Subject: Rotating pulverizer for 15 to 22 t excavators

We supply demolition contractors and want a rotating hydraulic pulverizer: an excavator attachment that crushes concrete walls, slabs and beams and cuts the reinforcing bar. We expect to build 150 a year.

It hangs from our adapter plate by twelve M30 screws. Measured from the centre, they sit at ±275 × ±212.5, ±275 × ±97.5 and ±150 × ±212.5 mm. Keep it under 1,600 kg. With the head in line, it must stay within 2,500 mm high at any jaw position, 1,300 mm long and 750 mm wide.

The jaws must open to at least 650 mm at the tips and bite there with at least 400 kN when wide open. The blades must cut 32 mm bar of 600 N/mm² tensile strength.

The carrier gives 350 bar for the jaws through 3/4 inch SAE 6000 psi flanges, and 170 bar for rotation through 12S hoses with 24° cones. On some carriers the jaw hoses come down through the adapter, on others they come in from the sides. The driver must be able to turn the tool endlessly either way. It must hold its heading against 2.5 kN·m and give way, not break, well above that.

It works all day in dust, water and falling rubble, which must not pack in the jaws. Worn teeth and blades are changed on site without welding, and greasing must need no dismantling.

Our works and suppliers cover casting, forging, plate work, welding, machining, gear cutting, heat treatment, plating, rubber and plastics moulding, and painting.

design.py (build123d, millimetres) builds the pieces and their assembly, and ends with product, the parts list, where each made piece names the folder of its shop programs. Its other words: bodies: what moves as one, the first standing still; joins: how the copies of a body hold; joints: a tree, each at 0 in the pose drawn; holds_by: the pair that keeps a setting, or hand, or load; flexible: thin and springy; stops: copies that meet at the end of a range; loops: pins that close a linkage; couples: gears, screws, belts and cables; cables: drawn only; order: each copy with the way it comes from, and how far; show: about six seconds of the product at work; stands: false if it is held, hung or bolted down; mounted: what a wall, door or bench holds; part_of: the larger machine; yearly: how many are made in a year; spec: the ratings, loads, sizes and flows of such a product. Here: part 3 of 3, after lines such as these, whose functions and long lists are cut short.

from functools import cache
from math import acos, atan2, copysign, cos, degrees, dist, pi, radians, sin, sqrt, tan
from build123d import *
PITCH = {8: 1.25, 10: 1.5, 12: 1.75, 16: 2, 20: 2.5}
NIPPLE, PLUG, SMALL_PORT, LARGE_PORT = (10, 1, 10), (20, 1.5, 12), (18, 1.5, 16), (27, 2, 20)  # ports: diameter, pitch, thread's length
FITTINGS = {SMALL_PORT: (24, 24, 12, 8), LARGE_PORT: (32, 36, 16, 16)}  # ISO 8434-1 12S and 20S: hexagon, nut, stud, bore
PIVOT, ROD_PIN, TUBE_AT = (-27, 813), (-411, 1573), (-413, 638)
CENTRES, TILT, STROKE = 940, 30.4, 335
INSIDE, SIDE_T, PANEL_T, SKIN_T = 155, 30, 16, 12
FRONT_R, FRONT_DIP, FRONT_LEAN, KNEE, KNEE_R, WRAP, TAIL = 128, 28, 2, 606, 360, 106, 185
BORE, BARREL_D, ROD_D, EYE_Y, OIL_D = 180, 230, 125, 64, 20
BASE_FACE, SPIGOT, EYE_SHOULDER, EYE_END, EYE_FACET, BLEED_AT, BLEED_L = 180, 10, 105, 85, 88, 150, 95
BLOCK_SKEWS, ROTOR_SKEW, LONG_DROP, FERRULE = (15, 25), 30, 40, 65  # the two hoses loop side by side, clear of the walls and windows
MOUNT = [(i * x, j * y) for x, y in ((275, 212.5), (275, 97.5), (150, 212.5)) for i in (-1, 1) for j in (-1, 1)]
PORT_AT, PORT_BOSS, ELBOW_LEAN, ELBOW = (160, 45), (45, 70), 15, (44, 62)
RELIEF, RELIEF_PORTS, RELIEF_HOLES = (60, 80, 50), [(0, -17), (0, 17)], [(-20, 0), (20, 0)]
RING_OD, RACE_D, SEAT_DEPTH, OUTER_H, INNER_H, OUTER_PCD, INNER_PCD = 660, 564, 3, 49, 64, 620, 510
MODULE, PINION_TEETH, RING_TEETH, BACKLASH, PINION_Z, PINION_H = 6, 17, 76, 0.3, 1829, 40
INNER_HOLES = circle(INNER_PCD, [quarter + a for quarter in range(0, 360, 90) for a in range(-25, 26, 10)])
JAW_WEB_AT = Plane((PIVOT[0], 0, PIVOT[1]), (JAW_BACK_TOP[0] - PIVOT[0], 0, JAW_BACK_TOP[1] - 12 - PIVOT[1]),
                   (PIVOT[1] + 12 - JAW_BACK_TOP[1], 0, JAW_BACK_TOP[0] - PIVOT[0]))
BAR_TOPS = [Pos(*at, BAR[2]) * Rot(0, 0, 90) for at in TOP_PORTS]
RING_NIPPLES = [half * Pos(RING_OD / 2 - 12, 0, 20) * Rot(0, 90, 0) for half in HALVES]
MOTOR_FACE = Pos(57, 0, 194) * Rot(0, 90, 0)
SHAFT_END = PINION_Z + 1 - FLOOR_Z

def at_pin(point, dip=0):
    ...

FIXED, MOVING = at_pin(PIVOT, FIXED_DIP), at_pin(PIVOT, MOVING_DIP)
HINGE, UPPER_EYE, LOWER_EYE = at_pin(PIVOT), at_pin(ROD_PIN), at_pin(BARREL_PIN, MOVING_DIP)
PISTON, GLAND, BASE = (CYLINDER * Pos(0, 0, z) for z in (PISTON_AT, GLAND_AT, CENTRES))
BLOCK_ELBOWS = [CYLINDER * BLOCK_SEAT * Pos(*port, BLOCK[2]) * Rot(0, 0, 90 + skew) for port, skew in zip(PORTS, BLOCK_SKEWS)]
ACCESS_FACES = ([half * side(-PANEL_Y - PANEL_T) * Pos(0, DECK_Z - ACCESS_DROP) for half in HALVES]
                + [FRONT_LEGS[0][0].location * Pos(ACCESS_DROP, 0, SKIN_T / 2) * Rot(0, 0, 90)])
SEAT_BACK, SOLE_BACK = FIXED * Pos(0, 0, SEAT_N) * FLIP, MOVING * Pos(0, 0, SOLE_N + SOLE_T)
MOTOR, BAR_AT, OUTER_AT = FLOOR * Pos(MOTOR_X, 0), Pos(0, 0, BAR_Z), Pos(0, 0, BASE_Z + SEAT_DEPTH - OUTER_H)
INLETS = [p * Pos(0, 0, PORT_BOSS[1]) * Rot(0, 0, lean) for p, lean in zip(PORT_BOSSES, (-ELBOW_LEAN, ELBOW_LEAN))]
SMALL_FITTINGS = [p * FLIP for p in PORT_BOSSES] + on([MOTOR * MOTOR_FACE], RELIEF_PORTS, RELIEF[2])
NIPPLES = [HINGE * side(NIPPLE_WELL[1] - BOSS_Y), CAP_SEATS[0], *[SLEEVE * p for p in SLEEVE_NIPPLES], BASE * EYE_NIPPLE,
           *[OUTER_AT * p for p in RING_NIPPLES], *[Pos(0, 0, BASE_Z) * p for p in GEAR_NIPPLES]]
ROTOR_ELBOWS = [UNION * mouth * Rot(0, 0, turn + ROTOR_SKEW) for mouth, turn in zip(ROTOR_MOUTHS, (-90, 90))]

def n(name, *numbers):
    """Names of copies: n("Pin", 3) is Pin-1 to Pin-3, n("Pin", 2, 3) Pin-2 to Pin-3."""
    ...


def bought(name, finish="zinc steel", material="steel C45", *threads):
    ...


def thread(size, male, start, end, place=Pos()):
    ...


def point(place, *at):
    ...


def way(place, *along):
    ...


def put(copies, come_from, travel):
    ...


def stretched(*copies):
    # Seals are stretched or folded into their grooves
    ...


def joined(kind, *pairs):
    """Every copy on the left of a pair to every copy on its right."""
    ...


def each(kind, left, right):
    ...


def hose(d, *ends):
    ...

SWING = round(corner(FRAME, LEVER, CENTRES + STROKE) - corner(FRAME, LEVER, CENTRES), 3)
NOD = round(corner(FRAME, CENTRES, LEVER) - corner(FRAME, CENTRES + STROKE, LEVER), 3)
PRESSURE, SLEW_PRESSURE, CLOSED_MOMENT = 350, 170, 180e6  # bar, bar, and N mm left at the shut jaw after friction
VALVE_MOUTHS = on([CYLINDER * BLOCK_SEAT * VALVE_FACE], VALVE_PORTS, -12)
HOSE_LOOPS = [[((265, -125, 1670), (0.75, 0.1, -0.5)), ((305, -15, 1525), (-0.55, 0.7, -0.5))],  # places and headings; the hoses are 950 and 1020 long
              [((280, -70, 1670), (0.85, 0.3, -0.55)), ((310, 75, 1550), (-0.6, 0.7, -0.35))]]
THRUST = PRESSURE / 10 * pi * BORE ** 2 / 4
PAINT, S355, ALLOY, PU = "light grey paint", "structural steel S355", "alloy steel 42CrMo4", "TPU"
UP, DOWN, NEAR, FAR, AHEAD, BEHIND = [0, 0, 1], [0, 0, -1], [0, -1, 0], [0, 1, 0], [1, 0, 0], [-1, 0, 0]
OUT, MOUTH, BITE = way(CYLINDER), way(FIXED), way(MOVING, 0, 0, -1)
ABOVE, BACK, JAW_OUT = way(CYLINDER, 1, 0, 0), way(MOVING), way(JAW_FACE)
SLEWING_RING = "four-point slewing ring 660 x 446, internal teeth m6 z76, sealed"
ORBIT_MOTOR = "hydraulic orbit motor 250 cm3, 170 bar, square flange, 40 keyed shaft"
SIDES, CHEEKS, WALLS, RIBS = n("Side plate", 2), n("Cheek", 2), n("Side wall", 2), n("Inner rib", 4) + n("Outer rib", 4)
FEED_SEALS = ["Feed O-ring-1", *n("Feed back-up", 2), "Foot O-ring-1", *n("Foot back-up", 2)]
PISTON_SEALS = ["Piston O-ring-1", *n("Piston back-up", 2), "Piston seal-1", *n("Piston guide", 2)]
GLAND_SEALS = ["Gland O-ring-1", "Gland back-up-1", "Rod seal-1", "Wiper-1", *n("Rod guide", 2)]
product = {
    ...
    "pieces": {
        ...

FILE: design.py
        **{name: bought(text, "zinc steel", "steel C45", thread(port, True, 0, -FITTINGS[port][2])) for name, text, port in (
            ("Hose fitting", "stud fitting 12S, M18x1.5, with seal", SMALL_PORT),
            ("Inlet elbow", "stud fitting 12S, M18x1.5, with seal and swivel elbow", SMALL_PORT),
            ("Hose elbow", "stud fitting 20S, M27x2, with seal and swivel elbow", LARGE_PORT),
            ("Long elbow", "stud fitting 20S, M27x2, with seal, distance piece and swivel elbow", LARGE_PORT))},

        "Blanking flange": bought("SAE 6000 psi blanking flange 3/4 inch, with seal"),
        "Hose flange": bought("SAE 6000 psi flange adapter 3/4 inch, with seal"),
        "Speed valve": bought("regenerative speed valve 350 bar, manifold mounted, with seals"),
        "Relief valve": bought("cross-port relief valve 170 bar, motor mounted, with seals", "zinc steel", "steel C45",
                               *[thread(SMALL_PORT, False, RELIEF[2], RELIEF[2] - SMALL_PORT[2], Pos(at)) for at in RELIEF_PORTS]),
        "Motor": bought(ORBIT_MOTOR, "black paint", "cast iron", *[thread((8, PITCH[8]), False, 0, -18, MOTOR_FACE * Pos(at)) for at in RELIEF_HOLES]),
        "Motor shaft": bought(ORBIT_MOTOR, "steel", ALLOY, thread((12, PITCH[12]), False, SHAFT_END, SHAFT_END + 28)),

        "Outer ring": bought(SLEWING_RING, PAINT, ALLOY, *[thread(NIPPLE, False, 0, -8, p) for p in RING_NIPPLES]),
        "Inner ring": bought(SLEWING_RING, "steel", ALLOY, *[thread((16, PITCH[16]), False, 0, INNER_H, Pos(at)) for at in INNER_HOLES]),
    },
    "bodies": {
        "head": [],
        "pinion": ["Motor shaft-1", "Key-1", "Pinion-1", "End washer-1", "Pinion screw-1"],
        "housing": [*SIDES, *n("Side panel", 2), "Deck-1", "Front plate-1", "Back plate-1", *n("Gusset", 4), "Cross tube-1", "Centre web-1",
                    "Fixed carrier-1", "Tooth seat-1", *n("Pivot boss", 2), *n("Rod boss", 2), *n("Lifting eye", 2), *n("Access plate", 3),
                    *n("Access washer", 12), *n("Access bolt", 8), *n("Front bolt", 4), *n("Front nut", 4),
                    "Fixed base-1", *n("Fixed rail", 2), "Centre rib-1", *n("Locking pin", 2),
                    *n("Tooth washer", 4), *n("Seat screw", 4), "Shim-1", "Blade-1", *n("Locking ring", 2), *n("Blade screw", 2), "Main pin-1",
                    "Rod pin-1", "Main cap-1", "Small cap-1", *n("Main cap screw", 3), *n("Small cap screw", 3), *n("Grease nipple", 2),
                    *n("Thrust disc", 2), *n("Pivot shim", 2), "Inner ring-1", *n("Deck washer", 24), *n("Deck screw", 24), "Rotor-1", "Rotor cap-1",
                    *n("Rotor screw", 2), "Deck seal-1", *n("Hose elbow", 2, 3)],
        "jaw": [*CHEEKS, *n("Doubler", 2), "Hub-1", "Sole-1", "Nose-1", "Jaw back-1", "Jaw web-1", "Moving carrier-1", "Blade guard-1",
                *n("Jaw boss", 2), "Lifting eye-3", *n("Pivot bush", 2), "Jaw cover-1", *n("Cover washer", 4), *n("Cover bolt", 4), "Moving base-1",
                *n("Moving rail", 2), "Rear tooth-1", *n("Locking pin", 3, 4), *n("Tooth washer", 5, 10), *n("Sole screw", 6), "Shim-2", "Blade-2",
                *n("Locking ring", 3, 4), *n("Blade screw", 3, 4), "Barrel pin-1", "Small cap-2", *n("Small cap screw", 4, 6)],
        "rod": ["Rod-1", "Rod eye-1", "Eye sleeve-1", *n("Grease nipple", 3, 4), "Piston lock-1",
                "Feed tube-1", "Feed head-1", *FEED_SEALS, "Piston-1", *PISTON_SEALS,
                *n("Eye bush", 2), "Port block-1", *n("Face O-ring", 2), *n("Block screw", 4), "Speed valve-1",
                *n("Valve screw", 4), "Hose elbow-1", "Long elbow-1"],
        "barrel": ["Barrel-1", "Barrel base-1", "Gland-1", *GLAND_SEALS, *n("Eye bush", 3, 4), "Grease nipple-5", "Gland lock-1", "Plug-1"]},
    "joins": [  # MAG welds: in grooves on the cylinder, butt welds at the side panels, fillets elsewhere; a pin boss has one on each side of its plate
        *joined("weld", (SIDES, ["Deck-1", "Front plate-1", "Back plate-1", "Cross tube-1", "Tooth seat-1"]),
                (n("Side panel", 2), ["Deck-1", "Front plate-1"]), (["Deck-1"], ["Front plate-1", *n("Gusset", 4)]),
                (["Side panel-1"], n("Gusset", 2)), (["Side panel-2"], n("Gusset", 3, 4)),
                (["Centre web-1"], ["Back plate-1", "Cross tube-1", "Fixed carrier-1", "Tooth seat-1"]),
                (["Fixed carrier-1"], ["Back plate-1", "Tooth seat-1"]), (["Front plate-1"], n("Front nut", 4)),
                (CHEEKS, ["Hub-1", "Sole-1", "Nose-1", "Jaw back-1", "Jaw web-1"]), (["Jaw back-1"], ["Lifting eye-3", "Sole-1"]),
                (["Sole-1"], ["Nose-1", "Moving carrier-1", "Blade guard-1"]), (["Moving carrier-1"], ["Hub-1", "Blade guard-1"]),
                (["Fixed base-1"], [*n("Fixed rail", 2), "Centre rib-1"]), (["Moving base-1"], [*n("Moving rail", 2), "Rear tooth-1"]),
                (["Barrel-1"], ["Barrel base-1"]), (["Rod eye-1"], ["Rod-1"]), (["Feed tube-1"], ["Feed head-1"]),
                (["Head top-1", "Head base-1"], WALLS + n("End wall", 2) + RIBS), (WALLS, n("End wall", 2)), (["Head base-1"], n("Bar seat", 2)),
                (WALLS[:1], n("Inner rib", 2) + n("Outer rib", 2)), (WALLS[1:], n("Inner rib", 3, 4) + n("Outer rib", 3, 4))),
        *[join for name in ("Side panel", "Pivot boss", "Rod boss", "Lifting eye") for join in each("weld", SIDES, n(name, 2))],
        *each("weld", CHEEKS * 2, n("Doubler", 2) + n("Jaw boss", 2)), *each("weld", n("Doubler", 2), n("Jaw boss", 2)),
        *each("weld", WALLS, n("Port boss", 2)),
        *joined("press", (["Hub-1"], n("Pivot bush", 2)), (["Barrel base-1"], n("Eye bush", 3, 4)),
                (["Tooth seat-1"], n("Locking pin", 2)), (["Sole-1"], n("Locking pin", 3, 4)), (["Eye sleeve-1"], ["Rod eye-1", *n("Eye bush", 2)]),
                (["Rotor-1"], ["Deck seal-1"]))],
    "joints": [
        {"name": "motor", "type": "hinge", "on": "head", "moves": "pinion", "at": point(MOTOR), "axis": UP},  # trapped oil holds it, up to the relief valve's setting
        {"name": "rotation", "type": "hinge", "on": "head", "moves": "housing", "at": point(OUTER_AT), "axis": UP},
        {"name": "rod", "type": "hinge", "on": "housing", "moves": "rod", "at": point(UPPER_EYE), "axis": FAR, "range": [0, NOD]},
        {"name": "stroke", "type": "slide", "on": "rod", "moves": "barrel", "at": point(PISTON), "axis": OUT, "range": [0, STROKE],
         "holds_by": ["Piston seal-1", "Barrel-1"]},  # held by the oil that this seal and the carrier's shut valve trap, not by friction
        {"name": "jaw", "type": "hinge", "on": "housing", "moves": "jaw", "at": point(HINGE), "axis": FAR, "range": [0, SWING]}],
    "loops": [{"between": ["barrel", "jaw"], "at": point(LOWER_EYE), "axis": FAR}],
    "stops": [{"joint": "stroke", "at": 0, "between": ["Piston-1", "Barrel base-1"]}, {"joint": "stroke", "at": STROKE, "between": ["Piston-1", "Gland-1"]}],
    "couples": [{"follows": "rotation", "drive": "motor", "ratio": PINION_TEETH / RING_TEETH, "between": ["Inner ring-1", "Pinion-1"]}],
    "cables": [  # compact spiral hoses DN19, laid to R120 or more, and braided hoses DN8, laid to R55 or more
        *[hose(30, *[("housing", start, (0, ELBOW[0] + y, ELBOW[1]), FAR) for y in (0, FERRULE)], *[("housing", Pos(), *bow) for bow in loop],
               *[("rod", end, (0, ELBOW[0] + y, ELBOW[1] + drop), NEAR) for y in (FERRULE, 0)])
          for start, loop, end, drop in zip(ROTOR_ELBOWS, HOSE_LOOPS, BLOCK_ELBOWS, (0, LONG_DROP))],
        *[hose(16, ("head", start, (0, 0, 34), UP), ("head", Pos(PORT_AT[0], hand * 45, 2020), (), UP),
               ("head", end, (0, 0, 160), DOWN), ("head", end, (0, 0, 34), DOWN))
          for start, end, hand in zip(SMALL_FITTINGS[:2], SMALL_FITTINGS[2:], (-1, 1))]],
    "order": [
        {"group": "housing", "steps": [
            {"put": ["Fixed carrier-1"]}, put("Centre web-1", NEAR, 80), put("Cross tube-1", NEAR, 260), put("Back plate-1", way(FIXED, -1, 0, 0), 60),
            put("Tooth seat-1", MOUTH, 150), put("Side plate-1", NEAR, 80), put("Side plate-2", FAR, 80), put("Side panel-1", NEAR, 40),
            put("Side panel-2", FAR, 40), {"group": "front", "steps": [{"put": ["Front plate-1"]}, put(n("Front nut", 4), BEHIND, 30)]},
            put("@front", AHEAD, 700), put("Deck-1", UP, 30),
            put([*n("Gusset", 2), "Pivot boss-1", "Rod boss-1", "Lifting eye-1"], NEAR, 200),
            put([*n("Gusset", 3, 4), "Pivot boss-2", "Rod boss-2", "Lifting eye-2"], FAR, 200)]},
        {"group": "jaw", "steps": [
            {"put": ["Sole-1"]}, put("Moving carrier-1", BITE, 50), put("Blade guard-1", NEAR, 60), put("Hub-1", NEAR, 300),
            put("Cheek-1", NEAR, 60), put("Cheek-2", FAR, 60), put("Jaw web-1", way(JAW_WEB_AT.location), 300), put("Jaw back-1", BACK, 200),
            put("Nose-1", way(MOVING, 1, 0, 0), 40), put("Jaw boss-1", NEAR, 80), put("Jaw boss-2", FAR, 80),
            *[{"put": [f"Doubler-{k}"], "path": [[0, y, 0], [0, 0, 260]]} for k, y in ((1, 50), (2, -50))],
            put("Lifting eye-3", JAW_OUT, 60), put("Pivot bush-1", NEAR, 100), put("Pivot bush-2", FAR, 100),
            put(n("Locking ring", 3, 4), FAR, 300), put("Shim-2", FAR, 300), put("Blade-2", FAR, 300), put(n("Blade screw", 3, 4), NEAR, 100),
            put(n("Locking pin", 3, 4), BITE, 40),
            {"group": "moving teeth", "steps": [{"put": ["Moving base-1"]}, put(n("Moving rail", 2), way(MOVING, 1, 0, 0), 320), put("Rear tooth-1", BITE, 60)]},
            put("@moving teeth", BITE, 200), put(n("Tooth washer", 5, 10), BACK, 350), put(n("Sole screw", 6), BACK, 400),
            put("Jaw cover-1", JAW_OUT, 80), put(n("Cover washer", 4), JAW_OUT, 80), put(n("Cover bolt", 4), JAW_OUT, 80)]},
        {"group": "cylinder", "steps": [
            {"put": ["Rod eye-1"]}, put("Rod-1", OUT, 20), put("Eye sleeve-1", FAR, 220),
            {"group": "feed", "steps": [{"put": ["Feed tube-1"]}, put("Feed head-1", OUT, 40), *stretched(*FEED_SEALS)]},
            put("@feed", OUT, 660),
            {"group": "gland", "steps": [{"put": ["Gland-1"]}, *stretched(*GLAND_SEALS)]},
            put("@gland", OUT, 560),
            {"group": "piston", "steps": [{"put": ["Piston-1"]}, *stretched(*PISTON_SEALS)]},
            put("@piston", OUT, 100), put("Piston lock-1", OUT, 20),
            {"group": "barrel", "steps": [{"put": ["Barrel-1"]}, put("Barrel base-1", OUT, 20)]},
            put("@barrel", OUT, 560), put(["Eye bush-1", "Eye bush-3"], FAR, 130), put(["Eye bush-2", "Eye bush-4"], NEAR, 130),
            put(n("Grease nipple", 3, 4), way(NIPPLES[2]), 60), put(["Grease nipple-5", "Gland lock-1", "Plug-1", *n("Face O-ring", 2)], ABOVE, 60),
            put("Port block-1", ABOVE, 60), put(n("Block screw", 4), ABOVE, 130), put("Hose elbow-1", ABOVE, 110), put("Long elbow-1", ABOVE, 110),
            put("Speed valve-1", NEAR, 80), put(n("Valve screw", 4), NEAR, 80)]},
        {"group": "head", "steps": [
            {"put": ["Head base-1"]}, put(n("Bar seat", 2), UP, 20), put(WALLS, UP, 240), put(n("End wall", 2), UP, 240), put(RIBS, UP, 240),
            put("Port boss-1", NEAR, 180), put("Port boss-2", FAR, 180), put("Head top-1", UP, 20),
            *[{"put": [f"Grease nipple-{k}"], "path": [[0, 0, 30], [0, y, 0]]} for k, y in ((8, 150), (9, -150))],
            *[{"put": [f"Hose fitting-{k}"], "path": [[0, y, 0], [0, 0, 260]]} for k, y in ((1, 90), (2, -90))],
            {"group": "motor", "steps": [{"put": ["Motor-1", "Motor shaft-1"]}, put("Key-1", BEHIND, 80), put("Relief valve-1", AHEAD, 40),
                                         put(n("Relief screw", 2), AHEAD, 80), put(n("Hose fitting", 3, 4), AHEAD, 40)]},
            {"put": ["@motor"], "path": [[0, 0, 85], [100, 0, 0], [0, 0, 300]]},
            put(n("Motor screw", 4), UP, 300), put("Pinion-1", DOWN, 80), put("End washer-1", DOWN, 20), put("Pinion screw-1", DOWN, 40),
            put("Inlet elbow-1", NEAR, 140), put("Inlet elbow-2", FAR, 140), put("Connection bar-1", NEAR, 620), put(n("Bar screw", 4), UP, 200),
            put("Blanking flange-1", NEAR, 80), put("Blanking flange-2", FAR, 80), put(n("Flange screw", 4), NEAR, 100), put(n("Flange screw", 5, 8), FAR, 100),
            {"group": "union", "steps": [
                {"put": ["Stator-1"]}, *stretched(*n("Union seal", 3), "Stator O-ring-1"), put("Rotor-1", DOWN, 130), put("Rotor cap-1", UP, 20), put(n("Rotor screw", 2), UP, 40),
                put("Plug-2", NEAR, 20), put("Plug-3", FAR, 20), put(n("Face O-ring", 3, 4), UP, 10), put("Deck seal-1", DOWN, 60)]},
            put("@union", DOWN, 200), put(n("Union screw", 4), UP, 180), put(n("Hose flange", 2), UP, 90), put(n("Flange screw", 9, 16), UP, 100),
            put(["Outer ring-1", "Inner ring-1"], DOWN, 150), put(n("Ring bolt", 36), DOWN, 150),
            put("Grease nipple-6", AHEAD, 60), put("Grease nipple-7", BEHIND, 60),
            put("Head cover-1", AHEAD, 40), put(n("Cover washer", 5, 8), AHEAD, 40), put(n("Cover bolt", 5, 8), AHEAD, 60),
            put("Head cover-2", BEHIND, 40), put(n("Cover washer", 9, 12), BEHIND, 40), put(n("Cover bolt", 9, 12), BEHIND, 60)]},
        {"put": ["@housing"]},
        *[{"put": copies, "path": [[0, -30, 0], [400 * v for v in MOUTH]]} for copies in (n("Locking ring", 2), ["Shim-1"], ["Blade-1"])],
        {"put": n("Blade screw", 2), "path": [[0, 80, 0], [400 * v for v in MOUTH]]}, put(n("Locking pin", 2), MOUTH, 150),
        {"group": "fixed teeth", "steps": [{"put": ["Fixed base-1"]}, put("Fixed rail-1", NEAR, 60), put("Fixed rail-2", FAR, 60), put("Centre rib-1", MOUTH, 80)]},
        put("@fixed teeth", MOUTH, 200), put(n("Tooth washer", 4), way(SEAT_BACK), 300), put(n("Seat screw", 4), way(SEAT_BACK), 350),
        put("@cylinder", [0.7071, 0, -0.7071], 1400), put("Rod pin-1", NEAR, 420), put("Small cap-1", FAR, 30), put(n("Small cap screw", 3), FAR, 50),
        put("@jaw", way(at_pin(PIVOT, FRONT_DIP), 1, 0, 0), 500), put(n("Thrust disc", 2), DOWN, 900), put(n("Pivot shim", 2), DOWN, 900),
        put(["Main pin-1", "Barrel pin-1"], NEAR, 440), put(["Main cap-1", "Small cap-2"], FAR, 120),
        put(n("Main cap screw", 3) + n("Small cap screw", 4, 6), FAR, 120), put("Grease nipple-1", NEAR, 70), put("Grease nipple-2", FAR, 120),
        put("@head", UP, 100),
        *[{"put": [f"Deck {name}-{k}"], "path": [[0, 0, -55], [copysign(80, x) - x, copysign(130, y) - y, 0], [0, 0, -90], [0, copysign(250, y), 0]]}
          if abs(y) < INSIDE else put(f"Deck {name}-{k}", DOWN, 70) for k, (x, y) in enumerate(INNER_HOLES, 1) for name in ("washer", "screw")],
        *[{"put": [f"Hose elbow-{k}"], "path": [[0, 0, -130], [0, y, 0]]} for k, y in ((2, -300), (3, 300))],
        *[put(copies, way(ACCESS_FACES[k]), 100) for k, bolts in enumerate((n("Access bolt", 4), n("Access bolt", 5, 8), n("Front bolt", 4)))
          for copies in (f"Access plate-{k + 1}", n("Access washer", 4 * k + 1, 4 * k + 4), bolts)]],
    "show": [{"move": {"stroke": STROKE}, "seconds": 2}, {"move": {"stroke": 0}, "seconds": 1.5},
             {"move": {"motor": 90 * RING_TEETH / PINION_TEETH}, "seconds": 1.5}, {"move": {"motor": 0, "stroke": STROKE}, "seconds": 1.5}],
    "spec": {
        "size": [1158, 630, 2187],
        "mates": [["Head top-1", f"holes {2 * span:g}"] for span in max(MOUNT)],
        "work": [{"drive": "stroke", "by": "fluid", "out": "jaw", "travel": round(SWING), "newtons": CLOSED_MOMENT, "rated": round(THRUST)}],
        "loads": [{"in": copy, "bar": PRESSURE} for copy in ("Barrel-1", "Stator-1")] + [{"joint": "rotation", "newton_metres": 2500}, {"joint": "stroke", "newtons": round(THRUST)}],
        "flows": [{"of": "oil", "bar": bar, "in": point(start, 0, 0, 5), "out": point(end, 0, 0, 5), "bore": bore} for start, end, bar, bore in [
            *[(start, end, PRESSURE, 15) for start, end in zip([BAR_AT * p for p in BAR_TOPS], ROTOR_ELBOWS)],
            (BLOCK_ELBOWS[1], BASE * Pos(0, 0, 10 - BASE_FACE), PRESSURE, 15), (BLOCK_ELBOWS[0], VALVE_MOUTHS[0], PRESSURE, 15),
            (VALVE_MOUTHS[1], PISTON * Pos(ROD_D / 2 + 12, 0, -30), PRESSURE, 15),
            *[(start, end, SLEW_PRESSURE, 7) for start, end in zip(INLETS, SMALL_FITTINGS)]]]},
}
